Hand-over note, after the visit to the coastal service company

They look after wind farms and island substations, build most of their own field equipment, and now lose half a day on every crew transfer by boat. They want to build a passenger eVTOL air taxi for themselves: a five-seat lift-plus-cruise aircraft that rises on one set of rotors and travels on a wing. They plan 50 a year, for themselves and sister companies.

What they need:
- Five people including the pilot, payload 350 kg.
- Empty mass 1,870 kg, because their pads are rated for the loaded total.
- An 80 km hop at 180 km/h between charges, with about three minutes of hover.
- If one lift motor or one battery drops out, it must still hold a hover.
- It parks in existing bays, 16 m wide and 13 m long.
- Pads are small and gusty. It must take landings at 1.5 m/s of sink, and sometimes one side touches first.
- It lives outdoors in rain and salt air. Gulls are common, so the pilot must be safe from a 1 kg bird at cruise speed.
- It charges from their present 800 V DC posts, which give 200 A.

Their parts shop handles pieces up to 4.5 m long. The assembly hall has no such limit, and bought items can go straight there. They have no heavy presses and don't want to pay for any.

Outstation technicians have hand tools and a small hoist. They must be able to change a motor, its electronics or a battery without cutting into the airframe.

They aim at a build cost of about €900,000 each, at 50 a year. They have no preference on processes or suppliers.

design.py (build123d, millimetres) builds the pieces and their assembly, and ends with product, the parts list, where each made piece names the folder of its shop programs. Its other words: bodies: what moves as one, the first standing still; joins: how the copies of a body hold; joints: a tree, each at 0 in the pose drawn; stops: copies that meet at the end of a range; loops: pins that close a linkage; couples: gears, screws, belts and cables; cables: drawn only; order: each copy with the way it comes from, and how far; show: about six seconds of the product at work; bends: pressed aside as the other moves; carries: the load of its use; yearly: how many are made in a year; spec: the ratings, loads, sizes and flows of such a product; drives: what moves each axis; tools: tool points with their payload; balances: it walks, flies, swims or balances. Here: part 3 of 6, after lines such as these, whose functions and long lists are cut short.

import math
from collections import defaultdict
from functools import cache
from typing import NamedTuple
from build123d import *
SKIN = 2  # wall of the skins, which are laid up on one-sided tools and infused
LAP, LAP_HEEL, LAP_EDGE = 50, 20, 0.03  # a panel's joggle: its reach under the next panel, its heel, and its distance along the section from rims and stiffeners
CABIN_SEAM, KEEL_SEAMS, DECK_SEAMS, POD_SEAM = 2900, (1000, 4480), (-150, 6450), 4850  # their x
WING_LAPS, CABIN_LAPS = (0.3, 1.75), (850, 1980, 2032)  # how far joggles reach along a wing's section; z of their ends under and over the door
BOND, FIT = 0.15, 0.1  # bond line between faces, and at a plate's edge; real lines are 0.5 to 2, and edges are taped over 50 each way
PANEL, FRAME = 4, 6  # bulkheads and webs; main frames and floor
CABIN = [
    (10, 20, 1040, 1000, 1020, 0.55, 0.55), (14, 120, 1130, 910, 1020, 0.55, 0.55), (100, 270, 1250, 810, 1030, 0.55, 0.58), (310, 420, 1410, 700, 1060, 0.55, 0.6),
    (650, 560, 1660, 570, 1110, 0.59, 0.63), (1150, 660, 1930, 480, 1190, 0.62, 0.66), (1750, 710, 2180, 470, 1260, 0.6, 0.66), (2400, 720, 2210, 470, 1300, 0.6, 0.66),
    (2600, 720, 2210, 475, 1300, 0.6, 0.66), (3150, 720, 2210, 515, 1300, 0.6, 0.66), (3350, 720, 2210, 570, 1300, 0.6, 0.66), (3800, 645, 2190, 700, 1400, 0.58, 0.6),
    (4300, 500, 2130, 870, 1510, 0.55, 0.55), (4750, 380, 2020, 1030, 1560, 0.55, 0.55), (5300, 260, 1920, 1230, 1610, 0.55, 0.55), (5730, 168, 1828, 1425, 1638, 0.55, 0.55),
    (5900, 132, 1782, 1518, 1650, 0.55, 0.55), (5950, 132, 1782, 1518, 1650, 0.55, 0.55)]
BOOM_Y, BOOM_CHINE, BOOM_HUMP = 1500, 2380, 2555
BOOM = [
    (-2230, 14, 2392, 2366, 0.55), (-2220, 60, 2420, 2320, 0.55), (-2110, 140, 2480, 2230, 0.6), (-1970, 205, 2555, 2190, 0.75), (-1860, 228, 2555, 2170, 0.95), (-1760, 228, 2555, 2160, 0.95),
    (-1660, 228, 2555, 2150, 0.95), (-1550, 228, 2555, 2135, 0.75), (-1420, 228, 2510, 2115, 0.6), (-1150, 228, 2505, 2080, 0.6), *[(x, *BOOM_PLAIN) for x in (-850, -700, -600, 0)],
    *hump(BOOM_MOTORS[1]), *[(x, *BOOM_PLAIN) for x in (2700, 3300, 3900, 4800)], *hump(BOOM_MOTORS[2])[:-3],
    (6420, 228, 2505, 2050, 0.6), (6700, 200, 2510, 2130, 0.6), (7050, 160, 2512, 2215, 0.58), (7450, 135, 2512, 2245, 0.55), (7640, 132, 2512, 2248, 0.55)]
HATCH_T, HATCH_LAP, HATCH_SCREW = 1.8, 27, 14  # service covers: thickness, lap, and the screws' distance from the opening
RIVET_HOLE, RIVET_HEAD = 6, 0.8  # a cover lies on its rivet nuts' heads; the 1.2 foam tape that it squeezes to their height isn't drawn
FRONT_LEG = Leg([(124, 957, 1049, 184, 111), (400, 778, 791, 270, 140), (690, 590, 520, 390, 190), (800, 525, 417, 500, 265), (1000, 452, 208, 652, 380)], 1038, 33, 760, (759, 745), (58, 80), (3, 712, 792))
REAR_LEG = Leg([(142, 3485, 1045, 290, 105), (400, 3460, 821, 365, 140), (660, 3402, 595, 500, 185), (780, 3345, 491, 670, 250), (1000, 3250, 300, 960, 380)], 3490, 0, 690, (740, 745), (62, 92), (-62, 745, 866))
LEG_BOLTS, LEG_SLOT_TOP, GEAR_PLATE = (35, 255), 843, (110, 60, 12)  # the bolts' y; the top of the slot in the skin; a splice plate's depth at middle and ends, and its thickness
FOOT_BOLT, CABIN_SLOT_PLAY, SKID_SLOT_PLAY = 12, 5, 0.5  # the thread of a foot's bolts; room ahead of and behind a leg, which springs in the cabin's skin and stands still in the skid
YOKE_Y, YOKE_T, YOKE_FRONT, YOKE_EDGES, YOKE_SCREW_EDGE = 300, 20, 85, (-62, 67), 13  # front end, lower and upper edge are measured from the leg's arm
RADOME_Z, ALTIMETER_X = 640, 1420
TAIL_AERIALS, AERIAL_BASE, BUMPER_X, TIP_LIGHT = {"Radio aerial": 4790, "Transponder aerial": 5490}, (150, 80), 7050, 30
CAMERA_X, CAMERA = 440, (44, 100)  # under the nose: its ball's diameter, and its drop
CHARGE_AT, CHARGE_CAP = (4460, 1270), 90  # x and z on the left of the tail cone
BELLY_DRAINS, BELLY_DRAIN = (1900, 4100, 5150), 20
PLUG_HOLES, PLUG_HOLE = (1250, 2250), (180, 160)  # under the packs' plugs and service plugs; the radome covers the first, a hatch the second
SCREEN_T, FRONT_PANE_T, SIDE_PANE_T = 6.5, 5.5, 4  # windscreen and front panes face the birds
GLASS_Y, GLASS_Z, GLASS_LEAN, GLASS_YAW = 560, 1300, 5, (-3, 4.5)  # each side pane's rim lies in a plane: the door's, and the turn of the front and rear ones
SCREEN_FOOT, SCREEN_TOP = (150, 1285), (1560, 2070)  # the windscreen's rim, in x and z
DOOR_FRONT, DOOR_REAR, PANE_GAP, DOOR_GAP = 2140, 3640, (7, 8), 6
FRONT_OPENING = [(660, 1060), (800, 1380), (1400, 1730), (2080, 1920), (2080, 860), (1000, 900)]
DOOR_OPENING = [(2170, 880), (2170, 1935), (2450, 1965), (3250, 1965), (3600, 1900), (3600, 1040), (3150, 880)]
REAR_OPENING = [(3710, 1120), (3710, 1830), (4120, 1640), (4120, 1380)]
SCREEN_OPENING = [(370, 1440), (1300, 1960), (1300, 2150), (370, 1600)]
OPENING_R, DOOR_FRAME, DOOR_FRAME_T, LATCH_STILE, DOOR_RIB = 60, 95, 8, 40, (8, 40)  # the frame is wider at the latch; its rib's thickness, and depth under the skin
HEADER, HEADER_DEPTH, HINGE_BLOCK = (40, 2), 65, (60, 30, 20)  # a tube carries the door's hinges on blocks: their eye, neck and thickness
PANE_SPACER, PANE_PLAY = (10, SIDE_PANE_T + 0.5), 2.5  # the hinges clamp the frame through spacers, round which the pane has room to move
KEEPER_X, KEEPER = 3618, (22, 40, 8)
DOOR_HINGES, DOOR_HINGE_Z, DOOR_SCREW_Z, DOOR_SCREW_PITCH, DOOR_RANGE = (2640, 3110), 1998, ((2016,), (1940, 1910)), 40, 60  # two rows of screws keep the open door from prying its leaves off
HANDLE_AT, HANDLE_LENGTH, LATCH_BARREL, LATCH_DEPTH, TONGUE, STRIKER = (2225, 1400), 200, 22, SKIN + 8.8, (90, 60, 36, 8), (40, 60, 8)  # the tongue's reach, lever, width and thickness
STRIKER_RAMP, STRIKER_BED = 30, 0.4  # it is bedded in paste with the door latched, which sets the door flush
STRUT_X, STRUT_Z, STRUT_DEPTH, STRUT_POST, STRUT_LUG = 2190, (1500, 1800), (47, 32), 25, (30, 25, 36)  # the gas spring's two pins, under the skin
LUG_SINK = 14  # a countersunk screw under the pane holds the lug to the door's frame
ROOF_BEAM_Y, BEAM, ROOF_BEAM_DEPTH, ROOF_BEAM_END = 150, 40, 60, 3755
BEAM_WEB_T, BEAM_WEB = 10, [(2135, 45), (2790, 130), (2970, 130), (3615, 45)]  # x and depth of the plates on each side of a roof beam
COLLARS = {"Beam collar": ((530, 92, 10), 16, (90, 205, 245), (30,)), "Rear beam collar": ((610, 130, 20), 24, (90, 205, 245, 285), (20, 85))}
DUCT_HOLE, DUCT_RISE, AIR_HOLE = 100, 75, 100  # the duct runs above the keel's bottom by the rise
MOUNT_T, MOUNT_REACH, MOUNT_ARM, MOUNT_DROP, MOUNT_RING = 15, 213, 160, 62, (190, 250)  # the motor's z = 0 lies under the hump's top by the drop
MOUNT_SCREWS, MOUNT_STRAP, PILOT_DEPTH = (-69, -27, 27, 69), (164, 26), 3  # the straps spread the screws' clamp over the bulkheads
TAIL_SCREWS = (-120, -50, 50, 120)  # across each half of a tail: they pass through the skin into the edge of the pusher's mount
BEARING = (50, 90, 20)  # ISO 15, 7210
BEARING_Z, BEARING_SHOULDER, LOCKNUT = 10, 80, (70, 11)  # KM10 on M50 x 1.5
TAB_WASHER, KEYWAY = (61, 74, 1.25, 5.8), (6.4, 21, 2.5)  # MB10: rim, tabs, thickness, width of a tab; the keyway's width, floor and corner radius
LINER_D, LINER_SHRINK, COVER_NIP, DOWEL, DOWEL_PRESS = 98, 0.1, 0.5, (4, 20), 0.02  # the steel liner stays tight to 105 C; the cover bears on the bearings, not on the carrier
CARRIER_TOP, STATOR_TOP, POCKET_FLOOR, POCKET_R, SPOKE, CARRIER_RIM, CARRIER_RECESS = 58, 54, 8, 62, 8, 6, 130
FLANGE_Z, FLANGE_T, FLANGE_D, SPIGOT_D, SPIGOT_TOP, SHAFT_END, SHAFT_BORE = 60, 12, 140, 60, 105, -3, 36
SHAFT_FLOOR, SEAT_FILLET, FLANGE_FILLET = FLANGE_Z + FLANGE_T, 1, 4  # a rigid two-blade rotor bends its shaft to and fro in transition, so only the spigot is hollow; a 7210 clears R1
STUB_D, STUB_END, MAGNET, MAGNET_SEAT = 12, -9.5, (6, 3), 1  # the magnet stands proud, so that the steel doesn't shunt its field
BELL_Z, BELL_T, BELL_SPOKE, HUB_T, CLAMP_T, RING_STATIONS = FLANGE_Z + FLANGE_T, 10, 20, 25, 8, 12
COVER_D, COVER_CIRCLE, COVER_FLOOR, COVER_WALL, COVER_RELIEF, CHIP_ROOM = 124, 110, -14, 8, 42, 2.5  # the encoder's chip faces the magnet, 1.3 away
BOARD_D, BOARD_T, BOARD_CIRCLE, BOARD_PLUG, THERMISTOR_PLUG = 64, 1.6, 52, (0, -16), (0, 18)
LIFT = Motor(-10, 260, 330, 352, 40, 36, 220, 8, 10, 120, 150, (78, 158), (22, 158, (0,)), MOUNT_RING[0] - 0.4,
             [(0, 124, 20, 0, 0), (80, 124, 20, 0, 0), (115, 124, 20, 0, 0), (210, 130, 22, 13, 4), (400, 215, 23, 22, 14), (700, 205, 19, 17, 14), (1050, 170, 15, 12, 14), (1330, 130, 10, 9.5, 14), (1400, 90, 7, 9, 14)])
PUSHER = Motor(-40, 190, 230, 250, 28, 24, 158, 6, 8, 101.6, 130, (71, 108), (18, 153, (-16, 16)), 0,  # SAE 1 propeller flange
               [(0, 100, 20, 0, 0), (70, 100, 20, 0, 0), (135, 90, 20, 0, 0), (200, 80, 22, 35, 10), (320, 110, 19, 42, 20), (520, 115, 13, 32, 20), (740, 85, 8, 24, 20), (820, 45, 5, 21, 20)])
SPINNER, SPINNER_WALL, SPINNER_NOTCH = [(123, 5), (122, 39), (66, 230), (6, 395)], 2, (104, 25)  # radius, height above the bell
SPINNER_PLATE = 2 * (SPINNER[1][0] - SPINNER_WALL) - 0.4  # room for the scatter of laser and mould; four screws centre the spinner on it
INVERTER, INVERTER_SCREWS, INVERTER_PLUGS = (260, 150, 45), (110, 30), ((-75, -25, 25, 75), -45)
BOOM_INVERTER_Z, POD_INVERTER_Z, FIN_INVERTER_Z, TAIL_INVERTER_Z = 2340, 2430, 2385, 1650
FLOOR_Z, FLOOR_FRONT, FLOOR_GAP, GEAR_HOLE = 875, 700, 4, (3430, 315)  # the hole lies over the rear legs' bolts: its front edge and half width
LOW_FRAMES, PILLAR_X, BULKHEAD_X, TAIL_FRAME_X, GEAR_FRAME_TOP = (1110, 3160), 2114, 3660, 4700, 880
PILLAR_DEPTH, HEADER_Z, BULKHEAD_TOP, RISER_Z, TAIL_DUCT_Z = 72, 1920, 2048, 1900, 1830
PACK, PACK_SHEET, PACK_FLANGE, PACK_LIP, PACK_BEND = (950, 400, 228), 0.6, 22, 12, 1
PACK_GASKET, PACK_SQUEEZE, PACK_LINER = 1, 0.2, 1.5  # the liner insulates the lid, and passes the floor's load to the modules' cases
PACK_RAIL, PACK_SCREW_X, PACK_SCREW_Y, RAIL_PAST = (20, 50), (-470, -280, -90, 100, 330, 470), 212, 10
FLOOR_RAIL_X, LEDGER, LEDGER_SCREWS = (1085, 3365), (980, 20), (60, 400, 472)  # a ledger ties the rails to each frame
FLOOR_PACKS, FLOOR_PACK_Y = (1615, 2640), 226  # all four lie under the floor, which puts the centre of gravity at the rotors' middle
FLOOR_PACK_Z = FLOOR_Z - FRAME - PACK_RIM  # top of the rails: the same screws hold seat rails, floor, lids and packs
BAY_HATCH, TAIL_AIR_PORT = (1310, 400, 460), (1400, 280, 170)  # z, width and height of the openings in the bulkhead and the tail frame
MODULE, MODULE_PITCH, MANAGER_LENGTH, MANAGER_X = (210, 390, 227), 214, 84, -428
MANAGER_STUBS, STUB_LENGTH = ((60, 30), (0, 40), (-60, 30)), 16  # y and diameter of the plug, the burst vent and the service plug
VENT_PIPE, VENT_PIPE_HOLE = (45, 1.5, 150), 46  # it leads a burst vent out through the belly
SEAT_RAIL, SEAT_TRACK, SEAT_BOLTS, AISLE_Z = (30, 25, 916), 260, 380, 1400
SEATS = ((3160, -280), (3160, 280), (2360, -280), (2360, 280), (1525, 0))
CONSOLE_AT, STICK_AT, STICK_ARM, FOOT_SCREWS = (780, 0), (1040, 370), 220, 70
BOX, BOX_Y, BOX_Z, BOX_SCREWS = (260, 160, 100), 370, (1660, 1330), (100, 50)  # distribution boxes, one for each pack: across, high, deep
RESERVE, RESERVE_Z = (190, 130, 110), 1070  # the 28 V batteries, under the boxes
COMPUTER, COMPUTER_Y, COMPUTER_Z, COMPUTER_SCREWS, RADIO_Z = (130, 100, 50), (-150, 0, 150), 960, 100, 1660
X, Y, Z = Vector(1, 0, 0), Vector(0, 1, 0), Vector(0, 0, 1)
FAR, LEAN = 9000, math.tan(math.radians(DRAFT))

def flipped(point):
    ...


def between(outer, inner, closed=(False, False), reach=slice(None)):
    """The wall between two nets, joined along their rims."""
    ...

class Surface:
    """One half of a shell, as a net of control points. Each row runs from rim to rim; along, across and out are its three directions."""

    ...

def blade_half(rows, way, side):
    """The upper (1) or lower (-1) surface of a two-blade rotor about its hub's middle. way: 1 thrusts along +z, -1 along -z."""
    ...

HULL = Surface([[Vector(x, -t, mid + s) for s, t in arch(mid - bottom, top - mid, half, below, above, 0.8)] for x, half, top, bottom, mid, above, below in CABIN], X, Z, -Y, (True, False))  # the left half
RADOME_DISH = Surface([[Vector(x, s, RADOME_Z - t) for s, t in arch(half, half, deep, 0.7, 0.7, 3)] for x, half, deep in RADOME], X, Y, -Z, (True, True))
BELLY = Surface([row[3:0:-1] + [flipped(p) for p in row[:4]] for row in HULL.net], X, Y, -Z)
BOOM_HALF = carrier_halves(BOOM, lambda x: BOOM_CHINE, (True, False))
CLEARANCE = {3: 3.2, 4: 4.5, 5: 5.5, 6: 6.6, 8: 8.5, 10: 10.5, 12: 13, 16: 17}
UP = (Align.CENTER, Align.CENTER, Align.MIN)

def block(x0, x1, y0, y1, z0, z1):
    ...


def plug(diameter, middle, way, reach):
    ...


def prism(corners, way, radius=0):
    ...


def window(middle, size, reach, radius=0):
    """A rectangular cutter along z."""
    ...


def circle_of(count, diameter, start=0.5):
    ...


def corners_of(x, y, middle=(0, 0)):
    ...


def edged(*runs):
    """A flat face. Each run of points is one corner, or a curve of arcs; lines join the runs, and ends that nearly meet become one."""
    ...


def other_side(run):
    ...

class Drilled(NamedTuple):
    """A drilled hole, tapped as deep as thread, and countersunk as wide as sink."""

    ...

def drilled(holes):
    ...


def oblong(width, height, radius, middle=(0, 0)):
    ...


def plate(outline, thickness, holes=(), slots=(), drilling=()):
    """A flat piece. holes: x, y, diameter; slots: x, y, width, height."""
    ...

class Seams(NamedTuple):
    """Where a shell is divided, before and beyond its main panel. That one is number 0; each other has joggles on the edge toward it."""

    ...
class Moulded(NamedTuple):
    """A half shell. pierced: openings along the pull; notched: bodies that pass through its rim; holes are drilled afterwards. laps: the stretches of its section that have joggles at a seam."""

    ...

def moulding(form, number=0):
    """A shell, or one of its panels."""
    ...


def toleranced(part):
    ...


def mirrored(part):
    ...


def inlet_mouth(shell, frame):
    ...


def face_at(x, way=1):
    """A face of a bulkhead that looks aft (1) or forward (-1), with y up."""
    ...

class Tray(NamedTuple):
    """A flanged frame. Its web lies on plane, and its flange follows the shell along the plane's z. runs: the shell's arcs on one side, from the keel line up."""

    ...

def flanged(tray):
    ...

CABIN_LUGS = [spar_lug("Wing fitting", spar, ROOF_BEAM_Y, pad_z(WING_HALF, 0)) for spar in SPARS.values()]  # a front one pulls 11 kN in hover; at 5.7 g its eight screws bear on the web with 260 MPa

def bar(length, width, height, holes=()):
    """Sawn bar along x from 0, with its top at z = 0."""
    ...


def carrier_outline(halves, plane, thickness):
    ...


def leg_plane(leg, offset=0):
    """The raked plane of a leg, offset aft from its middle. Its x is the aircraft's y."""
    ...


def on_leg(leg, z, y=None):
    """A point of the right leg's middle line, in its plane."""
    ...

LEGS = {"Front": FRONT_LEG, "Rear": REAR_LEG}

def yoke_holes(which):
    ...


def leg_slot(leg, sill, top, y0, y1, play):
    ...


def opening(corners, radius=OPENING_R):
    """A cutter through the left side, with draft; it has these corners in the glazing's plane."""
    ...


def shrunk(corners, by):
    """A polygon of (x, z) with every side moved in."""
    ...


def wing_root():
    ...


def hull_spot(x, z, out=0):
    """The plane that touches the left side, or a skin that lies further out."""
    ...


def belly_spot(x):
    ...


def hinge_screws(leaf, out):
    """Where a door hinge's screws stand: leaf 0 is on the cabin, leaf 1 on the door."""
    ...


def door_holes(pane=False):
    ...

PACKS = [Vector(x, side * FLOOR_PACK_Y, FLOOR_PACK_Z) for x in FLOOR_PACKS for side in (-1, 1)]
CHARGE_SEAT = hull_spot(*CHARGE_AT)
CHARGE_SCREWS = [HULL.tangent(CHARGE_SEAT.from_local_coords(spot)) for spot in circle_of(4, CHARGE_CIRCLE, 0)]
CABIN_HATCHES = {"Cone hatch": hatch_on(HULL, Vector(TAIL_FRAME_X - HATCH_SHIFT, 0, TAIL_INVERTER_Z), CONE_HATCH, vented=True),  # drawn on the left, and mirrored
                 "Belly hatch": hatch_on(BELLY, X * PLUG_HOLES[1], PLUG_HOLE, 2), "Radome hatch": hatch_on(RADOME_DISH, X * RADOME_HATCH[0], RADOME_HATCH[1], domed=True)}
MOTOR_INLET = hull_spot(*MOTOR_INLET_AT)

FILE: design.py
CABIN_PANELS = Seams(beyond=(CABIN_SEAM,))


def cabin_form(side):
    """Both halves are drawn on the left. The left one has the charge port, the right one the hatch to the pusher's inverter."""
    notched = [wing_root(), prism([(x, -600, z) for x, z in SCREEN_OPENING], Y * 620, 20)] + [plug(12.2, spot.origin, spot.z_dir, 8) for spot in map(belly_spot, (*TAIL_AERIALS.values(), ALTIMETER_X, CAMERA_X))]
    notched += [plug(BELLY_DRAIN, spot.origin, spot.z_dir, 12) for spot in map(belly_spot, BELLY_DRAINS)] + [window(belly_spot(x).origin, PLUG_HOLE, 25, 12) for x in PLUG_HOLES]
    pierced = [opening(corners) for corners in (FRONT_OPENING, DOOR_OPENING, REAR_OPENING)] + [leg_slot(leg, leg.sill, LEG_SLOT_TOP, -620, -240, CABIN_SLOT_PLAY) for leg in LEGS.values()] + [inlet_mouth(HULL, MOTOR_INLET)]
    holes = [Drilled(spot.origin, -spot.z_dir, CLEARANCE[5], SKIN + 2) for spot in hinge_screws(0, 0) + CHARGE_SCREWS * (side < 0)]
    holes += [Drilled(BELLY.under(at + X * MANAGER_X) - Z * 10, Z, VENT_PIPE_HOLE, 25) for at in PACKS if at.Y < 0]
    holes += [hole for hole in CABIN_HATCHES["Belly hatch"].shell_holes() if hole.at.Y < 0] + tail_skin_holes("Cabin", HULL)
    sill, *header = (HULL.level(face_at(CABIN_SEAM), z) for z in CABIN_LAPS)
    panels = {"seams": CABIN_PANELS, "laps": [(LAP_EDGE, sill), header]}
    if side < 0:
        return Moulded(HULL, pierced + [Solid.make_cone(CHARGE_CAP / 2 + 0.5, CHARGE_CAP / 2 + 0.5 + 90 * LEAN, 90, Plane(CHARGE_SEAT.origin + Y * 45, z_dir=-Y))], notched, holes, **panels)
    hatch = CABIN_HATCHES["Cone hatch"]
    return Moulded(HULL, pierced + [hatch.cutter(reach=95)], notched, holes + hatch.shell_holes(), **panels)


@cache
def make_cabin_half(side, number=0):
    return moulding(cabin_form(side), number) if side < 0 else mirrored(moulding(cabin_form(side), number))


DOOR_WINDOW = [(x + LATCH_STILE * (x < HANDLE_AT[0] + DOOR_FRAME), z) for x, z in shrunk(DOOR_OPENING, DOOR_FRAME)]


def door_edge(by, corners=DOOR_OPENING):
    return opening(shrunk(corners, by), OPENING_R - by)


def door_ring(outer, inner, depth, holes=(), face=HULL):
    """A band of the left side between two edges."""
    return Moulded(face, [inner], [block(1500, 4000, -860, 10, 400, 2300).cut(outer)], holes, HULL.inset(depth), (1750, 3800))


def door_frame_form():
    return door_ring(door_edge(DOOR_GAP), door_edge(0, DOOR_WINDOW), DOOR_FRAME_T, [*door_holes(), LUG_SCREW])


def door_rib_form():
    """It stands on the frame all round the window, and makes it twenty times as stiff."""
    return door_ring(door_edge(-2 - DOOR_RIB[0], DOOR_WINDOW), door_edge(-2, DOOR_WINDOW), DOOR_RIB[1], face=HULL.inset(DOOR_FRAME_T + FIT))


@cache
def make_door_rib(side):
    return moulding(door_rib_form()) if side < 0 else mirrored(make_door_rib(-1))


@cache
def make_door_frame(side):
    return moulding(door_frame_form()) if side < 0 else mirrored(make_door_frame(-1))


def side_glass_frame(x, yaw):
    lean, yaw = math.radians(GLASS_LEAN), math.radians(yaw)
    return Plane((x, -GLASS_Y, GLASS_Z), x_dir=(math.cos(yaw), math.sin(yaw), 0), z_dir=(math.sin(yaw) * math.cos(lean), -math.cos(yaw) * math.cos(lean), math.sin(lean)))


class Pane(NamedTuple):
    """Glazing is built on the plane of its rim, and trimmed square to that plane's x."""

    frame: Plane
    trim: tuple
    span: tuple


GLASS_OUT = BOND + SIDE_PANE_T  # of a door
PANE_T = {"Front pane": FRONT_PANE_T, "Door pane": SIDE_PANE_T, "Rear pane": SIDE_PANE_T, "Windscreen": SCREEN_T}
SCREEN_RUN = Vector(SCREEN_TOP[0] - SCREEN_FOOT[0], 0, SCREEN_TOP[1] - SCREEN_FOOT[1])
PANES = {"Front pane": Pane(side_glass_frame(DOOR_FRONT, GLASS_YAW[0]), (-2000, -PANE_GAP[0]), (310, 2400)),
         "Door pane": Pane(side_glass_frame(DOOR_FRONT, 0), (0, DOOR_REAR - DOOR_FRONT), (1750, 3800)),
         "Rear pane": Pane(side_glass_frame(DOOR_REAR, GLASS_YAW[1]), (PANE_GAP[1], 2000), (3350, 4750)),
         "Windscreen": Pane(Plane((SCREEN_FOOT[0], 0, SCREEN_FOOT[1]), x_dir=SCREEN_RUN, z_dir=SCREEN_RUN.cross(Y)), (-200, 2200), (100, 2400))}


def pane_net(which, out):
    """The cabin's surface, moved out, in the pane's frame. The windscreen lies over both upper quarters."""
    net = HULL.raised(out).net
    if which == "Windscreen":
        net = [row[3:] + [flipped(p) for p in row[5:2:-1]] for row in net]
    return [[PANES[which].frame.to_local_coords(p) for p in row] for row in net]


def pane_holes(which):
    frame = PANES[which].frame
    return [hole._replace(at=frame.to_local_coords(hole.at), along=frame.to_local_coords(frame.origin + hole.along)) for hole in door_holes(pane=True) if which == "Door pane"]


@cache
def make_pane(which, side=-1):
    if side > 0:
        return mirrored(make_pane(which, -1))
    with BuildPart() as pane:
        add(between(pane_net(which, BOND + PANE_T[which]), pane_net(which, BOND), reach=HULL.reach(*PANES[which].span)))
        add(block(*PANES[which].trim, -1000, 1000, 0, 500), mode=Mode.INTERSECT)
        if which == "Door pane":
            add(drilled(pane_holes(which)), mode=Mode.SUBTRACT)
    return toleranced(pane.part)


def belly(start, end):
    """The cabin's lower quarters, a bond line further out."""
    return Surface([[flipped(p) for p in row[3:0:-1]] + row[:4] for row in HULL.inset(-FIT).net], X, Y, -Z).solid(start, end)


def radome_form():
    hatch = CABIN_HATCHES["Radome hatch"]
    return Moulded(RADOME_DISH, [hatch.cutter()], [belly(650, 1750)], hatch.shell_holes())


@cache
def make_radome():
    return moulding(radome_form())


@cache
def make_tongue():
    reach, lever, width, thickness = TONGUE
    with BuildPart() as tongue:
        with BuildSketch():
            with Locations(((lever - reach) / 2, 0)):
                SlotOverall(reach + lever, width)
            RectangleRounded(10.2, 10.2, 0.5, mode=Mode.SUBTRACT)
        extrude(amount=thickness)
    return tongue.part


@cache
def make_striker():
    """Its ends are ramps, on which the tongue draws the door in."""
    width, length, thickness = STRIKER
    flat = length / 2 - thickness / math.tan(math.radians(STRIKER_RAMP))
    with BuildPart() as striker:
        with BuildSketch(Plane.YZ):
            Polygon((-flat, 0), (flat, 0), (length / 2, thickness), (-length / 2, thickness), align=None)
        extrude(amount=width / 2, both=True)
    return striker.part


@cache
def make_keeper():
    return plate(oblong(*KEEPER[:2], 3), KEEPER[2])


HEADER_AT = hull_spot(DOOR_HINGES[0], DOOR_SCREW_Z[0][0]).offset(-HEADER_DEPTH).origin
HEADER_X = (PILLAR_X - RAIL_PAST, BULKHEAD_X + FRAME + RAIL_PAST)
HEADER_HOLES = [(side * HEADER_AT.Y, HEADER_AT.Z, HEADER[0] + 2 * FIT) for side in (-1, 1)]
HINGE_BLOCK_REACH = HEADER_DEPTH - SKIN - FIT
HINGE_BLOCK_HOLES = [Drilled((HINGE_BLOCK_REACH, 0, HINGE_BLOCK[2] / 2), -X, 5, 25, 21)]


@cache
def make_door_header():
    return ring(HEADER[0] - 2 * HEADER[1], HEADER[0], 0, HEADER_X[1] - HEADER_X[0])


def hinge_block_outline():
    with BuildSketch() as outline:
        Circle(HINGE_BLOCK[0] / 2)
        Rectangle(HINGE_BLOCK_REACH, HINGE_BLOCK[1], align=(Align.MIN, Align.CENTER))
        Circle(HEADER[0] / 2 + FIT, mode=Mode.SUBTRACT)
    return outline.face()


@cache
def make_hinge_block():
    return plate(hinge_block_outline(), HINGE_BLOCK[2], drilling=HINGE_BLOCK_HOLES)


PIN_GRIP = 10  # shoulder of the screws that serve as pins
LUG_X = STRUT_X + (PIN_GRIP + STRUT_LUG[0]) / 2
LUG_SEAT = HULL.inset(DOOR_FRAME_T).tangent(Vector(LUG_X, 0, STRUT_Z[1])).offset(-0.17)
LUG_PLANE = Plane(LUG_SEAT.origin, x_dir=X, z_dir=(0, -LUG_SEAT.z_dir.Y, -LUG_SEAT.z_dir.Z))  # its z looks into the cabin
LUG_MITRE = round(math.degrees(math.asin(LUG_SEAT.z_dir.X)), 1)
LUG_PIN = STRUT_DEPTH[1] - DOOR_FRAME_T
STRUT_ENDS = [Vector(STRUT_X, pin.Y, pin.Z) for pin in (hull_spot(STRUT_X, STRUT_Z[0]).offset(-STRUT_DEPTH[0]).origin, LUG_PLANE.offset(LUG_PIN).origin)]  # on the left
POST_LENGTH = STRUT_X - PIN_GRIP / 2 - PILLAR_X - FRAME
POST_HOLES = [Drilled((0, 0, -STRUT_POST / 2), X, 8, 24, 17), Drilled((POST_LENGTH, 0, -STRUT_POST / 2), -X, 6, 20, 14)]
LUG_HOLES = [Drilled((-STRUT_LUG[0] / 2, 0, LUG_PIN), X, 6, 20, 14), Drilled((0, 0, 0), Z, 6, 16, 14)]
LUG_SCREW = Drilled(LUG_PLANE.offset(HULL.height(LUG_PLANE, 0, 0)).origin, LUG_PLANE.z_dir, CLEARANCE[6], DOOR_FRAME_T + 1, sink=LUG_SINK)


@cache
def make_strut_post():
    return bar(POST_LENGTH, STRUT_POST, STRUT_POST, POST_HOLES)


@cache
def make_strut_lug():
    length, width, height = STRUT_LUG
    rise = length / 2 * math.tan(math.radians(LUG_MITRE))
    with BuildPart() as lug:
        with BuildSketch(Plane.XZ):
            Polygon((-length / 2, -rise), (length / 2, rise), (length / 2, height), (-length / 2, height), align=None)
        extrude(amount=width / 2, both=True)
        add(drilled(LUG_HOLES), mode=Mode.SUBTRACT)
    return lug.part


# ================================================================ frames, floor and battery boxes
FRAME_TOP = FLOOR_Z - FRAME - FIT
FLOOR_RAILS = [(side * FLOOR_PACK_Y + way * PACK_SCREW_Y, FLOOR_PACK_Z) for side in (-1, 1) for way in (-1, 1)]
RAIL_SLOTS = [(0, 2 * (FLOOR_PACK_Y - PACK_SCREW_Y) + PACK_RAIL[0]), *((side * (FLOOR_PACK_Y + PACK_SCREW_Y), PACK_RAIL[0]) for side in (-1, 1))]  # y and width; the inner rails share one
LEDGER_FACES = [face_at(LOW_FRAMES[0], -1), face_at(PILLAR_X + FRAME), face_at(LOW_FRAMES[1] + FRAME)]
LEDGER_X, LEDGER_Z = [face.offset(LEDGER[1] / 2).origin.X for face in LEDGER_FACES], FLOOR_PACK_Z - PACK_RAIL[1]
ROOF_BEAM_X = (PILLAR_X - COLLARS["Beam collar"][0][2], ROOF_BEAM_END)
ROOF_BEAMS = [(side * ROOF_BEAM_Y, CABIN_LUGS[0].pad.origin.Z) for side in (-1, 1)]
BEAM_SLOTS = [(y, top - ROOF_BEAM_DEPTH / 2, BEAM + 2 * FIT, ROOF_BEAM_DEPTH + 2 * FIT) for y, top in ROOF_BEAMS]
COLLAR_SPOTS = {which: [(side * y, ROOF_BEAMS[0][1] - row) for row in rows for y in ys for side in (-1, 1)] for which, (_, _, ys, rows) in COLLARS.items()}
ROOF_HOLES = {which: [(*spot, CLEARANCE[10]) for spot in spots] + HEADER_HOLES for which, spots in COLLAR_SPOTS.items()}
SEAT_ROWS = {"Pilot rail": SEATS[4:], "Seat rail": SEATS[:4]}
SEAT_RAIL_X = {which: sorted({x + way * SEAT_BOLTS / 2 for x, _ in seats for way in (-1, 1)}) for which, seats in SEAT_ROWS.items()}


def belly_duct(x):
    return HULL.section(x)[0] + Z * DUCT_RISE


def rail_slots(above=0):
    return [(y, FLOOR_PACK_Z + (above - PACK_RAIL[1]) / 2, width + 2 * FIT, PACK_RAIL[1] + above + 2 * FIT) for y, width in RAIL_SLOTS]


LEDGER_SPOTS = [(side * y, LEDGER_Z - LEDGER[1] / 2) for y in LEDGER_SCREWS for side in (-1, 1)]
LEDGER_HOLES = [(*spot, CLEARANCE[8]) for spot in LEDGER_SPOTS]


def frame_outline(plane, thickness):
    edge = HULL.inset(SKIN).fit(plane, thickness, count=40)
    return edged(edge, other_side(edge))


@cache
def make_pillar_frame():
    plane, inside = face_at(PILLAR_X), HULL.inset(PILLAR_DEPTH)
    edge = inside.fit(plane, FRAME, inside.level(plane, FLOOR_Z - 1), inside.level(plane, HEADER_Z), 12)
    ring = frame_outline(plane, FRAME).cut(edged(edge, other_side(edge)))
    return plate(ring, FRAME, belly_hole(PILLAR_X) + LEDGER_HOLES + ROOF_HOLES["Beam collar"] + [(side * STRUT_ENDS[0].Y, STRUT_ENDS[0].Z, CLEARANCE[8]) for side in (-1, 1)], rail_slots() + BEAM_SLOTS)


@cache
def make_beam_web():
    """The wing lifts the cabin behind its centre of gravity; these plates carry that bending to the pillar."""
    with BuildSketch() as web:
        Polygon(*((x, -depth) for x, depth in BEAM_WEB), (BEAM_WEB[-1][0], 0), (BEAM_WEB[0][0], 0), align=None)
        fillet(web.vertices().filter_by(lambda v: v.Y < -1), 20)
    return plate(web.face(), BEAM_WEB_T)


def collar_blank(which):
    (width, height, thickness), top, *_ = COLLARS[which]
    return plate(oblong(width, height, 20, (0, ROOF_BEAMS[0][1] + top - height / 2)), thickness, slots=BEAM_SLOTS)


def collar_holes(which):
    thickness = COLLARS[which][0][2]
    return [Drilled((*spot, thickness), -Z, 10, thickness, thickness) for spot in COLLAR_SPOTS[which]]


@cache
def make_beam_collar(which):
    blank = collar_blank(which)
    with BuildPart() as collar:
        add(blank)
        add(drilled(collar_holes(which)), mode=Mode.SUBTRACT)
    return collar.part


def computer_screws(y, z=COMPUTER_Z):
    return [(y + way * COMPUTER_SCREWS / 2, z) for way in (-1, 1)]


def beside_leg(leg, way, offset):
    """A plane so far behind (1) or ahead of (-1) the leg's middle, looking away from it."""
    return Plane(leg_plane(leg, way * offset).origin, x_dir=Y * way, z_dir=leg_plane(leg).z_dir * way)


def yoke_screws(which, end, face):
    """Where the screws of both yokes' front (0) or rear (1) ends pass through a frame's face."""
    return [tuple(face.to_local_coords(Vector(hole.at.X, side * YOKE_Y, hole.at.Y)))[:2] for hole in yoke_holes(which)[3 * end : 3 * end + 3] for side in (-1, 1)]


def gear_holes(which, end):
    return [(*spot, CLEARANCE[10]) for spot in yoke_screws(which, end, face_at(0) if end else leg_plane(LEGS[which]))]


def belly_hole(x):
    return [(0, belly_duct(x).Z, DUCT_HOLE)]


BAY_SCREWS = [(side * (BAY_HATCH[1] / 2 + HATCH_SCREW), BAY_HATCH[0] + k * (BAY_HATCH[2] / 2 - 20)) for side in (-1, 1) for k in (-1, 0, 1)]
BAY_UNITS = [*((f"{name} distribution box", side * BOX_Y, z) for z in BOX_Z for side, name in ((-1, "Left"), (1, "Right"))), *(("Reserve battery", side * BOX_Y, RESERVE_Z) for side in (-1, 1)),
             *(("Flight computer", y, COMPUTER_Z) for y in COMPUTER_Y), ("Radio", 0, RADIO_Z)]
UNIT_SCREWS = [spot for name, y, z in BAY_UNITS for spot in (corners_of(*BOX_SCREWS, (y, z)) if name.endswith("box") else computer_screws(y, z))]
NOSE_FRAME = leg_plane(FRONT_LEG, -YOKE_FRONT - FRAME)
NOSE_HOLE = (0, round(HULL.crossing(NOSE_FRAME, 0).Y) + 2 * BELLY_DRAIN, BELLY_DRAIN)  # for the camera's lead
LOWER, WHOLE = [(HULL, 0, 1)], [(HULL, 0, 1), (HULL, 1, 2)]
FRAMES = {
    "Low frame 1": Tray(face_at(LOW_FRAMES[0]), FRAME, LOWER, FRAME_TOP, belly_hole(LOW_FRAMES[0]) + LEDGER_HOLES + gear_holes("Front", 1), rail_slots(10), jigged=True),
    "Low frame 2": Tray(face_at(LOW_FRAMES[1] + FRAME, -1), FRAME, LOWER, FRAME_TOP, belly_hole(LOW_FRAMES[1]) + LEDGER_HOLES, rail_slots(10), jigged=True),
    "Front gear frame": Tray(NOSE_FRAME, FRAME, LOWER, on_leg(FRONT_LEG, GEAR_FRAME_TOP).Y, gear_holes("Front", 0) + [NOSE_HOLE], milled=True),
    "Rear gear frame": Tray(beside_leg(REAR_LEG, -1, YOKE_FRONT), FRAME, LOWER, FRAME_TOP, gear_holes("Rear", 0) + belly_hole(REAR_LEG.x - YOKE_FRONT), milled=True),
    "Rear bulkhead": Tray(face_at(BULKHEAD_X + FRAME, -1), FRAME, WHOLE, BULKHEAD_TOP, belly_hole(BULKHEAD_X) + ROOF_HOLES["Rear beam collar"] + gear_holes("Rear", 1) + [
        *((*spot, CLEARANCE[6]) for spot in UNIT_SCREWS), *((*spot, RIVET_HOLE) for spot in BAY_SCREWS)], BEAM_SLOTS + [(0, *BAY_HATCH)], jigged=True),
    "Tail frame": Tray(face_at(TAIL_FRAME_X + FRAME, -1), FRAME, WHOLE, 0, belly_hole(TAIL_FRAME_X) + [(0, TAIL_DUCT_Z, DUCT_HOLE)] + [
        (*spot, CLEARANCE[6]) for spot in corners_of(*INVERTER_SCREWS, (0, TAIL_INVERTER_Z))], [(0, *TAIL_AIR_PORT)])}


@cache
def make_frame(which):
    return flanged(FRAMES[which])


@cache
def make_bay_cover():
    z, width, height = BAY_HATCH
    with BuildSketch() as cover:
        with Locations((0, z)):
            RectangleRounded(width + 2 * HATCH_LAP, height + 2 * HATCH_LAP, 20)
    return plate(cover.face(), PANEL, [(*spot, CLEARANCE[4]) for spot in BAY_SCREWS])


FLOOR_X = {"Front": (FLOOR_FRONT, PILLAR_X - 2), "Rear": (PILLAR_X + FRAME + 2, BULKHEAD_X - 2)}
FLOOR_STATIONS = sorted({x + step for x in FLOOR_PACKS for step in PACK_SCREW_X}.union(*SEAT_RAIL_X.values()))
FLOOR_SCREWS = [(x, y) for x in FLOOR_STATIONS for y, _ in FLOOR_RAILS]
GEAR_COVER_SCREWS = [(x, side * (GEAR_HOLE[1] + HATCH_SCREW)) for x in (GEAR_HOLE[0] + 15, FLOOR_X["Rear"][1] - 25) for side in (-1, 1)]


def foot_screws(at):
    return [(at[0], at[1] + way * FOOT_SCREWS / 2) for way in (-1, 1)]


@cache
def make_floor(which):
    (front, rear), count = FLOOR_X[which], 16
    edge = [Vector(x, HULL.inset(SKIN).under(Vector(x, 0, FLOOR_Z - FRAME)).Y + FLOOR_GAP) for x in (front + (rear - front) * k / count for k in range(count + 1))]
    holes = [hole for at in (CONSOLE_AT, STICK_AT) for hole in [(*at, 24), *((*spot, CLEARANCE[6]) for spot in foot_screws(at))]]
    panel, screws = edged(edge, [flipped(p) for p in edge[::-1]]), [(x, y, CLEARANCE[8]) for x, y in FLOOR_SCREWS if front < x < rear]
    if which == "Front":
        return plate(panel, FRAME, screws + holes)
    gear_hole = window(X * rear, (2 * (rear - GEAR_HOLE[0]), 2 * GEAR_HOLE[1]), 1, 20)
    return plate(panel.cut(gear_hole), FRAME, screws + [(*spot, RIVET_HOLE) for spot in GEAR_COVER_SCREWS])


@cache
def make_gear_cover():
    front, rear = GEAR_HOLE[0] - HATCH_SCREW, FLOOR_X["Rear"][1]
    return plate(oblong(rear - front, 2 * (GEAR_HOLE[1] + HATCH_LAP), 10, ((front + rear) / 2, 0)), PANEL, [(*spot, CLEARANCE[4]) for spot in GEAR_COVER_SCREWS])


class Bar(NamedTuple):
    ends: tuple
    width: float
    height: float
    holes: list


def seat_rail(seats):
    """It lies across the floor, and is screwed through it to all four pack rails."""
    width, height, length = SEAT_RAIL
    holes = [Drilled((length / 2 + y + way * SEAT_TRACK / 2, 0, 0), -Z, 8, height, height) for y in sorted({y for _, y in seats}) for way in (-1, 1)]
    return Bar((-length / 2, length / 2), width, height, holes + [Drilled((length / 2 + y, 0, 0), -Z, CLEARANCE[8], height) for y, _ in FLOOR_RAILS])


def ledger():
    length, size = LEDGER
    holes = [Drilled((length / 2 + y, size / 2, -size / 2), -Y, 8, size, size) for y, _ in LEDGER_SPOTS]
    return Bar((-length / 2, length / 2), size, size, holes + [Drilled((length / 2 + y, 0, 0), -Z, CLEARANCE[8], size) for y, _ in FLOOR_RAILS])


BARS = {"Roof beam": Bar(ROOF_BEAM_X, BEAM, ROOF_BEAM_DEPTH, [Drilled((lug.pad.origin.X - ROOF_BEAM_X[0], 0, 0), -Z, CLEARANCE[16], ROOF_BEAM_DEPTH) for lug in CABIN_LUGS]),
        "Floor pack rail": Bar(FLOOR_RAIL_X, *PACK_RAIL, [Drilled((x - FLOOR_RAIL_X[0], 0, 0), -Z, 8, 30, 25) for x in FLOOR_STATIONS] + [
            Drilled((x - FLOOR_RAIL_X[0], 0, -PACK_RAIL[1]), Z, 8, 23, 18) for x in LEDGER_X]),
        "Floor ledger": ledger(), **{which: seat_rail(seats) for which, seats in SEAT_ROWS.items()}}


@cache
def make_bar(which):
    (start, end), width, height, holes = BARS[which]
    return bar(end - start, width, height, holes)


PACK_SCREWS = [(x, way * PACK_SCREW_Y) for x in PACK_SCREW_X for way in (-1, 1)]
PACK_INNER = PACK_SHEET + PACK_BEND  # what a bend takes of the outside sizes


@cache
def make_pack_box():
    """A folded trough that hangs by two flanges, whose undersides are at z = 0."""
    length, width, depth = PACK
    half, floor = width / 2, -depth
    with BuildPart() as box:
        with BuildSketch(Plane.YZ) as hat:
            outer = [(half + PACK_FLANGE, 0), (half, 0), (half, floor)]
            inner = [(half - PACK_SHEET, floor + PACK_SHEET), (half - PACK_SHEET, PACK_SHEET), (half + PACK_FLANGE, PACK_SHEET)]
            Polygon(*outer, *((-y, z) for y, z in outer[::-1] + inner[::-1]), *inner, align=None)
            for (y, z), radius in ((outer[1], PACK_BEND), (outer[2], PACK_INNER), (inner[0], PACK_BEND), (inner[1], PACK_INNER)):
                fillet([v for v in hat.vertices() if abs(abs(v.X) - y) + abs(v.Y - z) < 0.01], radius)
        extrude(amount=length / 2 + PACK_LIP, both=True)
        with Locations(*PACK_SCREWS):
            Cylinder(CLEARANCE[8] / 2, 4, mode=Mode.SUBTRACT)
        for y, d in MANAGER_STUBS:
            with Locations((MANAGER_X, y, floor)):
                Cylinder(d / 2 + 1, 4, mode=Mode.SUBTRACT)
    return box.part


PACK_END = (PACK[1] - 2 * (PACK_SHEET + FIT), PACK[2] - PACK_SHEET - FIT)  # width, and depth under the flange


@cache
def make_pack_end():
    """Seam-welded into the trough; its flange closes the rim. Its outer face is at x = 0."""
    width, depth = PACK_END
    with BuildPart() as end:
        with BuildSketch(Plane.XZ) as angle:
            Polygon((0, -depth), (0, 0), (PACK_LIP, 0), (PACK_LIP, PACK_SHEET), (-PACK_SHEET, PACK_SHEET), (-PACK_SHEET, -depth), align=None)
            for corner, radius in (((-PACK_SHEET, PACK_SHEET), PACK_INNER), ((0, 0), PACK_BEND)):
                fillet(angle.vertices().sort_by_distance(corner)[0], radius)
        extrude(amount=width / 2, both=True)
        fillet(end.edges().filter_by(Axis.X).group_by(Axis.Z)[0], PACK_BEND)
    return end.part


def pack_rim():
    return oblong(PACK[0] + 2 * PACK_LIP, PACK[1] + 2 * PACK_FLANGE, 6)


@cache
def make_pack_lid():
    return plate(pack_rim(), PACK_SHEET, [(*spot, CLEARANCE[8]) for spot in PACK_SCREWS])


@cache
def make_pack_gasket():
    return plate(pack_rim(), PACK_GASKET, [(*spot, CLEARANCE[8]) for spot in PACK_SCREWS], [(0, 0, *PACK[:2])])


@cache
def make_pack_liner():
    return plate(oblong(PACK[0] - 6, PACK[1] - 6, 6), PACK_LINER)

# ================================================================ motors, rotors and pushers
MOTORS = {"Lift": LIFT, "Pusher": PUSHER}
LEAD_R = 16  # the phase lead leaves the stator this far outside its bore


def mount_holes(motor):
    return [Drilled((*spot, MOUNT_T), -Z, motor.screw, MOUNT_T, MOUNT_T) for spot in circle_of(motor.screws, motor.circle)]


MOUNT_HOLES = mount_holes(LIFT) + [Drilled((way * MOUNT_REACH, y, MOUNT_T / 2), X * -way, 8, 25, 20) for way in (-1, 1) for y in MOUNT_SCREWS]


def lift_mount_outline():
    with BuildSketch() as outline:
        Circle(MOUNT_RING[1] / 2)
        Rectangle(2 * MOUNT_REACH, MOUNT_ARM)
        fillet(outline.vertices().filter_by(lambda v: abs(v.X) < MOUNT_RING[1] / 2 - 1 and abs(v.Y) > 1), 30)
        Circle(MOUNT_RING[0] / 2, mode=Mode.SUBTRACT)
        with Locations(*[(way * (MOUNT_REACH - 58), 0) for way in (-1, 1)]):
            RectangleRounded(52, 84, 15, mode=Mode.SUBTRACT)
    return outline.face()


@cache
def make_lift_mount():
    return plate(lift_mount_outline(), MOUNT_T, drilling=MOUNT_HOLES)


@cache
def make_mount_strap():
    return plate(oblong(*MOUNT_STRAP, 10), PANEL, [(y, 0, CLEARANCE[8]) for y in MOUNT_SCREWS])


def air_holes(motor):
    _, circle, turns = motor.air
    return [spot for turn in turns for spot in circle_of(motor.screws, circle, 0.5 + turn * motor.screws / 360)]


TAILS = {"Boom": Vector(BOOM[-1][0], 0, BOOM_CHINE), "Cabin": Vector(CABIN[-1][0], 0, CABIN[-1][4])}
TAIL_PORTS = [(0, 0, 100), *((0, way * (PUSHER.bore / 2 + LEAD_R - 5), 22) for way in (-1, 1))]  # for the leads of encoder, phases and thermistor
TAIL_PORTS += [(*spot, PUSHER.air[0]) for spot in air_holes(PUSHER)]  # the inlet's air passes through the motor, and leaves under the spinner's rim


def tail_plane(which):
    return Plane(TAILS[which] - X * MOUNT_T, x_dir=Y, z_dir=X)


def tail_outline(which):
    return carrier_outline(BOOM_HALF, tail_plane(which), MOUNT_T) if which == "Boom" else frame_outline(tail_plane(which), MOUNT_T)


def tail_seats(which, shell):
    """The faces under the heads of the screws that hold a pusher's mount in one half of its tail."""
    return [shell.tangent(TAILS[which] - X * (MOUNT_T / 2) + shell.across * step) for step in TAIL_SCREWS]


def tail_skin_holes(which, shell):
    return [Drilled(seat.origin, -seat.z_dir, CLEARANCE[5], SKIN + 1) for seat in tail_seats(which, shell)]


def tail_screws(which):
    return [seat for shell in (BOOM_HALF.values() if which == "Boom" else (HULL, HULL.mirrored())) for seat in tail_seats(which, shell)]


def pusher_mount_holes(which):
    local = tail_plane(which).to_local_coords
    return mount_holes(PUSHER) + [Drilled(local(seat.offset(-SKIN - FIT).origin), local(seat.origin - seat.z_dir) - local(seat.origin), 5, 20, 16) for seat in tail_screws(which)]


@cache
def make_pusher_mount(which):
    return plate(tail_outline(which), MOUNT_T, TAIL_PORTS, drilling=pusher_mount_holes(which))


def sector(inner, outer, count, spoke, radius):
    """One of the openings between spokes, about the x axis."""
    with BuildSketch() as opening:
        Circle(outer)
        Circle(inner, mode=Mode.SUBTRACT)
        apex, slope = spoke / 2 / math.sin(math.pi / count), math.tan(math.pi / count)
        Polygon((apex, 0), (apex + outer, -outer * slope), (apex + outer, outer * slope), align=None, mode=Mode.INTERSECT)
        fillet(opening.vertices().filter_by(lambda v: abs(v.Y) > 1), radius)
    return opening.face()


def pocket(motor):
    return sector(POCKET_R, motor.bore / 2 - CARRIER_RIM, motor.screws, SPOKE, 11)


def turned(*points):
    """A body of revolution about z from its outline of (radius, z)."""
    with BuildPart() as body:
        with BuildSketch(Plane.XZ):
            Polygon(*points, align=None)
        revolve(axis=Axis.Z)
    return body.part


BEARING_TOP = BEARING_Z + 2 * BEARING[2]
COVER_HOLES = [Drilled((*spot, 0), Z, 5, 17, 13) for spot in circle_of(4, COVER_CIRCLE, 0)]
LEAD_IN = 0.8


def carrier_profile(motor):
    """The outside from the foot up, and the bore from the top down."""
    outer, seat, pilot, low = motor.bore / 2, (LINER_D - LINER_SHRINK) / 2, motor.pilot / 2, motor.foot - PILOT_DEPTH * bool(motor.pilot)
    outside = [(pilot - LEAD_IN, low), (pilot, low + LEAD_IN), (pilot, motor.foot)] if pilot else []
    outside += [(outer - LEAD_IN, motor.foot), (outer, motor.foot + LEAD_IN), (outer, STATOR_TOP), (outer + 4, STATOR_TOP), (outer + 4, CARRIER_TOP)]
    return outside, [(BEARING_SHOULDER / 2, CARRIER_TOP), (BEARING_SHOULDER / 2, BEARING_TOP), (seat, BEARING_TOP), (seat, LEAD_IN), (seat + LEAD_IN, 0), (CARRIER_RECESS / 2, 0), (CARRIER_RECESS / 2, low)]


LINER_SEAT = BEARING[1] / 2 - 0.01  # N7 as fitted: the shrink closes the liner, so its seat is ground in the carrier
LINER_OUTSIDE = [(LINER_D / 2, 0), (LINER_D / 2, BEARING_TOP - LEAD_IN), (LINER_D / 2 - LEAD_IN, BEARING_TOP)]
LINER_INSIDE = [(LINER_SEAT + LEAD_IN, 0), (LINER_SEAT, LEAD_IN), (LINER_SEAT, BEARING_TOP)]


@cache
def make_bearing_liner():
    return turned(*LINER_OUTSIDE, *LINER_INSIDE[::-1])


@cache
def make_carrier(kind):
    motor = MOTORS[kind]
    with BuildPart() as carrier:
        add(turned(*sum(carrier_profile(motor), [])))
        with BuildSketch(Plane.XY.offset(POCKET_FLOOR)):
            with PolarLocations(0, motor.screws, 180 / motor.screws):
                add(pocket(motor))
        extrude(amount=CARRIER_TOP, mode=Mode.SUBTRACT)
        for spots, d in ((circle_of(motor.screws, motor.circle), CLEARANCE[motor.screw]), (air_holes(motor), motor.air[0])):
            with Locations(*spots):
                Cylinder(d / 2, 2 * CARRIER_TOP, mode=Mode.SUBTRACT)
        add(drilled(COVER_HOLES), mode=Mode.SUBTRACT)
    return carrier.part


SEAT_R, THREAD_R, SPIGOT_R, SHOULDER_R = BEARING[0] / 2 + 0.005, BEARING[0] / 2, SPIGOT_D / 2 - 0.015, 30  # ground to k5 in the bearings, g6 in the bell
THREAD_TOP, RELIEF_TOP, RELIEF_R = BEARING_Z - 2.15, BEARING_Z + 1, 23.8
SHAFT_LOWER = [(STUB_D / 2, STUB_END), (STUB_D / 2, SHAFT_END), (THREAD_R - 1, SHAFT_END), (THREAD_R, SHAFT_END + 1), (THREAD_R, THREAD_TOP), (RELIEF_R, THREAD_TOP), (RELIEF_R, RELIEF_TOP),
               (SEAT_R, RELIEF_TOP), (SEAT_R, BEARING_TOP), (SHOULDER_R, BEARING_TOP), (SHOULDER_R, FLANGE_Z), (FLANGE_D / 2, FLANGE_Z)]
SHAFT_UPPER = [(FLANGE_D / 2, BELL_Z), (SPIGOT_R, BELL_Z), (SPIGOT_R, SPIGOT_TOP - 1), (SPIGOT_R - 1, SPIGOT_TOP)]
SHAFT_FILLETS = {(SEAT_R, BEARING_TOP): SEAT_FILLET, (SHOULDER_R, FLANGE_Z): FLANGE_FILLET}
MAGNET_HOLE = 6.1


def flange_holes(motor):
    return [Drilled((*spot, BELL_Z), -Z, motor.screw, FLANGE_T, FLANGE_T) for spot in circle_of(motor.screws, motor.hub_circle)]


@cache
def make_shaft(kind):
    with BuildPart() as shaft:
        add(turned((0, STUB_END), *SHAFT_LOWER, *SHAFT_UPPER, (0, SPIGOT_TOP)))
        for (r, z), radius in SHAFT_FILLETS.items():
            fillet(shaft.edges().filter_by(GeomType.CIRCLE).sort_by_distance((r, 0, z))[0], radius)
        with Locations((0, 0, SHAFT_FLOOR)):
            Cylinder(SHAFT_BORE / 2, SPIGOT_TOP, align=UP, mode=Mode.SUBTRACT)
        with Locations((0, 0, STUB_END)):
            Cylinder(MAGNET_HOLE / 2, MAGNET_SEAT, align=UP, mode=Mode.SUBTRACT)
        with BuildSketch(Plane.XY.offset(RELIEF_TOP)):
            with Locations((KEYWAY[1], 0)):
                RectangleRounded(10, KEYWAY[0], KEYWAY[2], align=(Align.MIN, Align.CENTER))
        extrude(amount=STUB_END - RELIEF_TOP, mode=Mode.SUBTRACT)
        add(drilled(flange_holes(MOTORS[kind])), mode=Mode.SUBTRACT)
    return shaft.part


def hub_holes(motor):
    return [(*spot, CLEARANCE[motor.screw]) for spot in circle_of(motor.screws, motor.hub_circle)]


def ring_screws(motor):
    """None stands under a blade."""
    return [(x, y) for x, y in circle_of(RING_STATIONS, motor.outside - 10, 0) if abs(y) > 1]


def ring_dowels(motor):
    """They centre the magnet ring on the bell."""
    return circle_of(2, motor.outside - 10, 0)


def bell_outline(motor):
    with BuildSketch() as outline:
        Circle(motor.outside / 2)
        with PolarLocations(0, motor.screws, 180 / motor.screws):
            add(sector(*motor.window, motor.screws, BELL_SPOKE, 8), mode=Mode.SUBTRACT)
    return outline.face()


@cache
def make_bell(kind):
    motor = MOTORS[kind]
    return plate(bell_outline(motor), BELL_T, [(0, 0, SPIGOT_D), *hub_holes(motor), *((*spot, CLEARANCE[4]) for spot in ring_screws(motor)), *((*spot, DOWEL[0] - DOWEL_PRESS) for spot in ring_dowels(motor))])


COVER_SPIGOT, COVER_PORT = BEARING[1] / 2 - 0.05, STUB_D / 2 + 1
COVER_OUTSIDE = [(COVER_SPIGOT - 0.5, BEARING_Z), (COVER_SPIGOT, BEARING_Z - 0.5), (COVER_SPIGOT, -COVER_NIP), (COVER_D / 2, -COVER_NIP), (COVER_D / 2, COVER_FLOOR)]
COVER_INSIDE = [(COVER_RELIEF / 2, COVER_FLOOR), (COVER_RELIEF / 2, COVER_FLOOR + CHIP_ROOM), (COVER_PORT, COVER_FLOOR + CHIP_ROOM), (COVER_PORT, COVER_FLOOR + COVER_WALL),
                (BEARING_SHOULDER / 2, COVER_FLOOR + COVER_WALL), (BEARING_SHOULDER / 2, BEARING_Z)]
BOARD_SCREWS = circle_of(2, BOARD_CIRCLE, 0)
COVER_DRILLING = [Drilled((*spot, COVER_FLOOR), Z, CLEARANCE[5], -COVER_FLOOR) for spot in circle_of(4, COVER_CIRCLE, 0)] + [Drilled((*spot, COVER_FLOOR), Z, 3, COVER_WALL, COVER_WALL) for spot in BOARD_SCREWS]


@cache
def make_bearing_cover():
    with BuildPart() as cover:
        add(turned(*COVER_OUTSIDE, *COVER_INSIDE))
        add(drilled(COVER_DRILLING), mode=Mode.SUBTRACT)
    return cover.part


@cache
def make_encoder_board():
    return plate(Face(Wire.make_circle(BOARD_D / 2)), BOARD_T, [(*spot, CLEARANCE[3]) for spot in BOARD_SCREWS])


@cache
def make_clamp_plate():
    return plate(Face(Wire.make_circle(LIFT.hub / 2)), CLAMP_T, hub_holes(LIFT))


SPINNER_SCREW_Z = HUB_T + CLAMP_T / 2
SPINNER_WAYS = [Vector(*spot) for spot in circle_of(4, 2)]
SPINNER_PLATE_HOLES = [Drilled(way * (SPINNER_PLATE / 2) + Z * (CLAMP_T / 2), -way, 4, 16, 12) for way in SPINNER_WAYS]


def spinner_plate_outline():
    with BuildSketch() as outline:
        Circle(SPINNER_PLATE / 2)
        with PolarLocations(SPINNER_PLATE / 2 - 30, 4):
            Circle(20, mode=Mode.SUBTRACT)
    return outline.face()


@cache
def make_spinner_plate():
    return plate(spinner_plate_outline(), CLAMP_T, hub_holes(PUSHER), drilling=SPINNER_PLATE_HOLES)


def spinner_body(wall=0):
    (base, foot), (shoulder, rise), (belly, middle), (tip, top) = SPINNER
    with BuildPart() as body:
        with BuildSketch(Plane.XZ):
            with BuildLine():
                Polyline((tip - wall, top - 2 * wall), (0, top - 2 * wall), (0, foot - wall), (base - wall, foot - wall), (shoulder - wall, rise))
                ThreePointArc((shoulder - wall, rise), (belly - wall, middle), (tip - wall, top - 2 * wall))
            make_face()
        revolve(axis=Axis.Z)
    return body.part


def spinner_notches():
    return [block(-140, 140, -SPINNER_NOTCH[0] / 2, SPINNER_NOTCH[0] / 2, 0, SPINNER_NOTCH[1])]


def spinner_holes():
    (base, foot), (shoulder, rise) = SPINNER[:2]
    radius = base + (shoulder - base) * (SPINNER_SCREW_Z - 4 - foot) / (rise - foot)
    return [Drilled(way * radius + Z * SPINNER_SCREW_Z, -way, CLEARANCE[4], SPINNER_WALL + 2) for way in SPINNER_WAYS]


@cache
def make_spinner():
    with BuildPart() as spinner:
        add(spinner_body())
        add([spinner_body(SPINNER_WALL), *spinner_notches(), *drilled(spinner_holes())], mode=Mode.SUBTRACT)
    return spinner.part


# ================================================================ bought parts
@cache
def make_rotor(kind, hand=1):
    """Both blades and their hub, cured as one. hand: 1 turns anticlockwise about z. Its spar and foam core aren't drawn"""
    if hand < 0:
        return mirrored(make_rotor(kind))
    motor = MOTORS[kind]
    with BuildPart() as rotor:
        add(between(*(blade_half(motor.blade, 1 if kind == "Lift" else -1, side).net for side in (1, -1))))
        Cylinder(motor.hub / 2, HUB_T)
        for x, y, d in [(0, 0, SPIGOT_D + FIT), *hub_holes(motor)]:
            with Locations((x, y)):
                Cylinder(d / 2, HUB_T, mode=Mode.SUBTRACT)
    return toleranced(rotor.part)


HEADS = {3: 5.5, 4: 7, 5: 8.5, 6: 10, 8: 13, 10: 16, 12: 18, 16: 24}  # ISO 4762
KEYS = {3: 2.5, 4: 3, 5: 4, 6: 5, 8: 6, 10: 8, 12: 10, 16: 14}
BUTTONS = {4: (7.6, 2.2, 2.5), 5: (9.5, 2.75, 3), 8: (14, 4.4, 5)}  # ISO 7380: head, its height, key
SUNK_HEADS = {6: (13.44, 4)}  # ISO 10642: head, key
NUTS = {5: (8, 6.2), 16: (24, 19.6)}  # ISO 7040: across flats, height
WASHERS = {6: (6.4, 12, 1.6), 10: (10.5, 20, 2), 16: (17, 30, 3)}  # ISO 7089
WASHER_T = WASHERS[6][2]
SHOULDER_SCREW, HINGE_BOLT = (8, PIN_GRIP, 6, 11, 13, 5.5), (6, 20, 5, 9.5, 10, 4.5)  # ISO 7379: shoulder, thread and head, each with its length


def socketed(profile, key, top, depth):
    with BuildPart() as screw:
        add(turned(*profile))
        with BuildSketch(Plane.XY.offset(top)):
            RegularPolygon(key / 2, 6, major_radius=False)
        extrude(amount=-depth, mode=Mode.SUBTRACT)
    return screw.part


@cache
def make_cap_screw(d, length):
    return socketed([(0, -length), (d / 2, -length), (d / 2, 0), (HEADS[d] / 2, 0), (HEADS[d] / 2, d), (0, d)], KEYS[d], d, 0.55 * d)


@cache
def make_button_screw(d, length):
    head, high, key = BUTTONS[d]
    return socketed([(0, -length), (d / 2, -length), (d / 2, 0), (head / 2, 0), (head / 2, 0.2 * high), (0.25 * head, high), (0, high)], key, high, 0.6 * high)


@cache
def make_countersunk_screw(d, length):
    head, key = SUNK_HEADS[d]
    return socketed([(0, -length), (d / 2, -length), (d / 2, (d - head) / 2), (head / 2, 0), (0, 0)], key, 0, 0.4 * d)


@cache
def make_shoulder_screw(size):
    shoulder, grip, d, length, head, high = size
    return socketed([(0, -length), (d / 2, -length), (d / 2, 0), (shoulder / 2 - 0.01, 0), (shoulder / 2 - 0.01, grip), (head / 2, grip), (head / 2, grip + high), (0, grip + high)], shoulder / 2, grip + high, 0.6 * high)


@cache
def make_nut(d):
    with BuildPart() as nut:
        with BuildSketch():
            RegularPolygon(NUTS[d][0] / 2, 6, major_radius=False)
            Circle(d / 2, mode=Mode.SUBTRACT)
        extrude(amount=NUTS[d][1])
    return nut.part


def ring(inner, outer, low, high):
    return turned((inner / 2, low), (outer / 2, low), (outer / 2, high), (inner / 2, high))


@cache
def make_washer(d):
    return ring(*WASHERS[d][:2], 0, WASHERS[d][2])


@cache
def make_pane_spacer():
    return ring(5.3, PANE_SPACER[0], 0, PANE_SPACER[1])


@cache
def make_dowel():
    with BuildPart() as dowel:
        Cylinder(DOWEL[0] / 2, DOWEL[1], align=UP)
        chamfer(dowel.edges().filter_by(GeomType.CIRCLE), 0.4)
    return dowel.part


RIVET_NUT, RIVET_THREAD = (9, 8.4), (1.5, 6.5)  # head and bulge; where the thread starts and ends behind the wall
RIVET_GRIPS = {"Rivet nut": 2.7, "Long rivet nut": FRAME}  # the short one is drawn as set in the thickest shell
ANCHOR_NUT, GROMMET = (12, 5), (90, 96, 107, 6, 2)  # the grommet's bore, sleeve and flange; the sleeve's length, the flange's thickness


@cache
def make_anchor_nut():
    return ring(4, ANCHOR_NUT[0], 0, ANCHOR_NUT[1])


@cache
def make_rivet_nut(grip):
    """As set in a wall whose outside is at z = 0."""
    (head, bulge), shank, (start, end) = (d / 2 for d in RIVET_NUT), RIVET_HOLE / 2, (-grip - depth for depth in RIVET_THREAD)
    return turned((2.25, RIVET_HEAD), (head, RIVET_HEAD), (head, 0), (shank, 0), (shank, -grip), (bulge, -grip), (bulge, start), (shank, start), (shank, end), (2, end), (2, start), (2.25, start))


@cache
def make_grommet():
    bore, sleeve, flange, length, thickness = GROMMET
    return turned((bore / 2, -thickness), (flange / 2, -thickness), (flange / 2, 0), (sleeve / 2, 0), (sleeve / 2, length), (bore / 2, length))


@cache
def make_bearing_ring(outer):
    bore, outside, width = BEARING
    race = (bore + outside) / 2
    with BuildPart() as race_ring:
        add(ring(race + 0.05, outside, 0, width) if outer else ring(bore, race - 0.05, 0, width))
        rims = race_ring.edges().filter_by(GeomType.CIRCLE).group_by(SortBy.RADIUS)[-1 if outer else 0]
        chamfer(rims, 1.1)
    return race_ring.part


@cache
def make_locknut():
    outside, thick = LOCKNUT
    with BuildPart() as locknut:
        add(turned((THREAD_R, 0), (outside / 2, 0), (outside / 2, thick - 2.5), (outside / 2 - 4.5, thick), (THREAD_R, thick)))
        with PolarLocations(outside / 2, 4):
            Box(5, 6, 3 * thick, mode=Mode.SUBTRACT)
    return locknut.part


@cache
def make_tab_washer():
    """Its inner tab lies in the shaft's keyway, and one outer tab is bent into a slot of the nut."""
    rim, tabs, thick, width = TAB_WASHER
    key, slot = KEYWAY[1] + 1.5, LOCKNUT[0] / 2 - 2.3
    with BuildPart() as washer:
        with BuildSketch():
            Circle(rim / 2)
            with PolarLocations(rim / 2, 11, 30, 330):
                Rectangle(tabs - rim, width)
            Circle(THREAD_R + 0.1, mode=Mode.SUBTRACT)
        extrude(amount=thick)
        with BuildSketch(Plane.XZ):
            Polygon((key, -4), (key + thick, -4), (key + thick, 0), (slot, 0), (slot, -5), (slot + thick, -5), (slot + thick, thick), (key, thick), align=None)
        extrude(amount=width / 2, both=True)
    return washer.part


@cache
def make_magnet():
    with BuildPart() as magnet:
        Cylinder(MAGNET[0] / 2, MAGNET[1], align=UP)
    return magnet.part


@cache
def make_stator(kind):
    motor = MOTORS[kind]
    bore, tip, low = motor.bore / 2 + 0.03, motor.gap / 2 - 0.5, motor.foot + 12
    yoke, coil = bore + 6, tip - 2.5
    with BuildPart() as stator:
        add(turned((bore, low), (yoke, low), (yoke, low - 6), (coil, low - 6), (coil, low), (tip, low), (tip, STATOR_TOP), (coil, STATOR_TOP), (coil, STATOR_TOP + 6), (yoke, STATOR_TOP + 6), (yoke, STATOR_TOP), (bore, STATOR_TOP)))
        with PolarLocations(yoke + 21, motor.teeth, 180 / motor.teeth):
            Box(40, 2.5, 200, mode=Mode.SUBTRACT)
    return stator.part
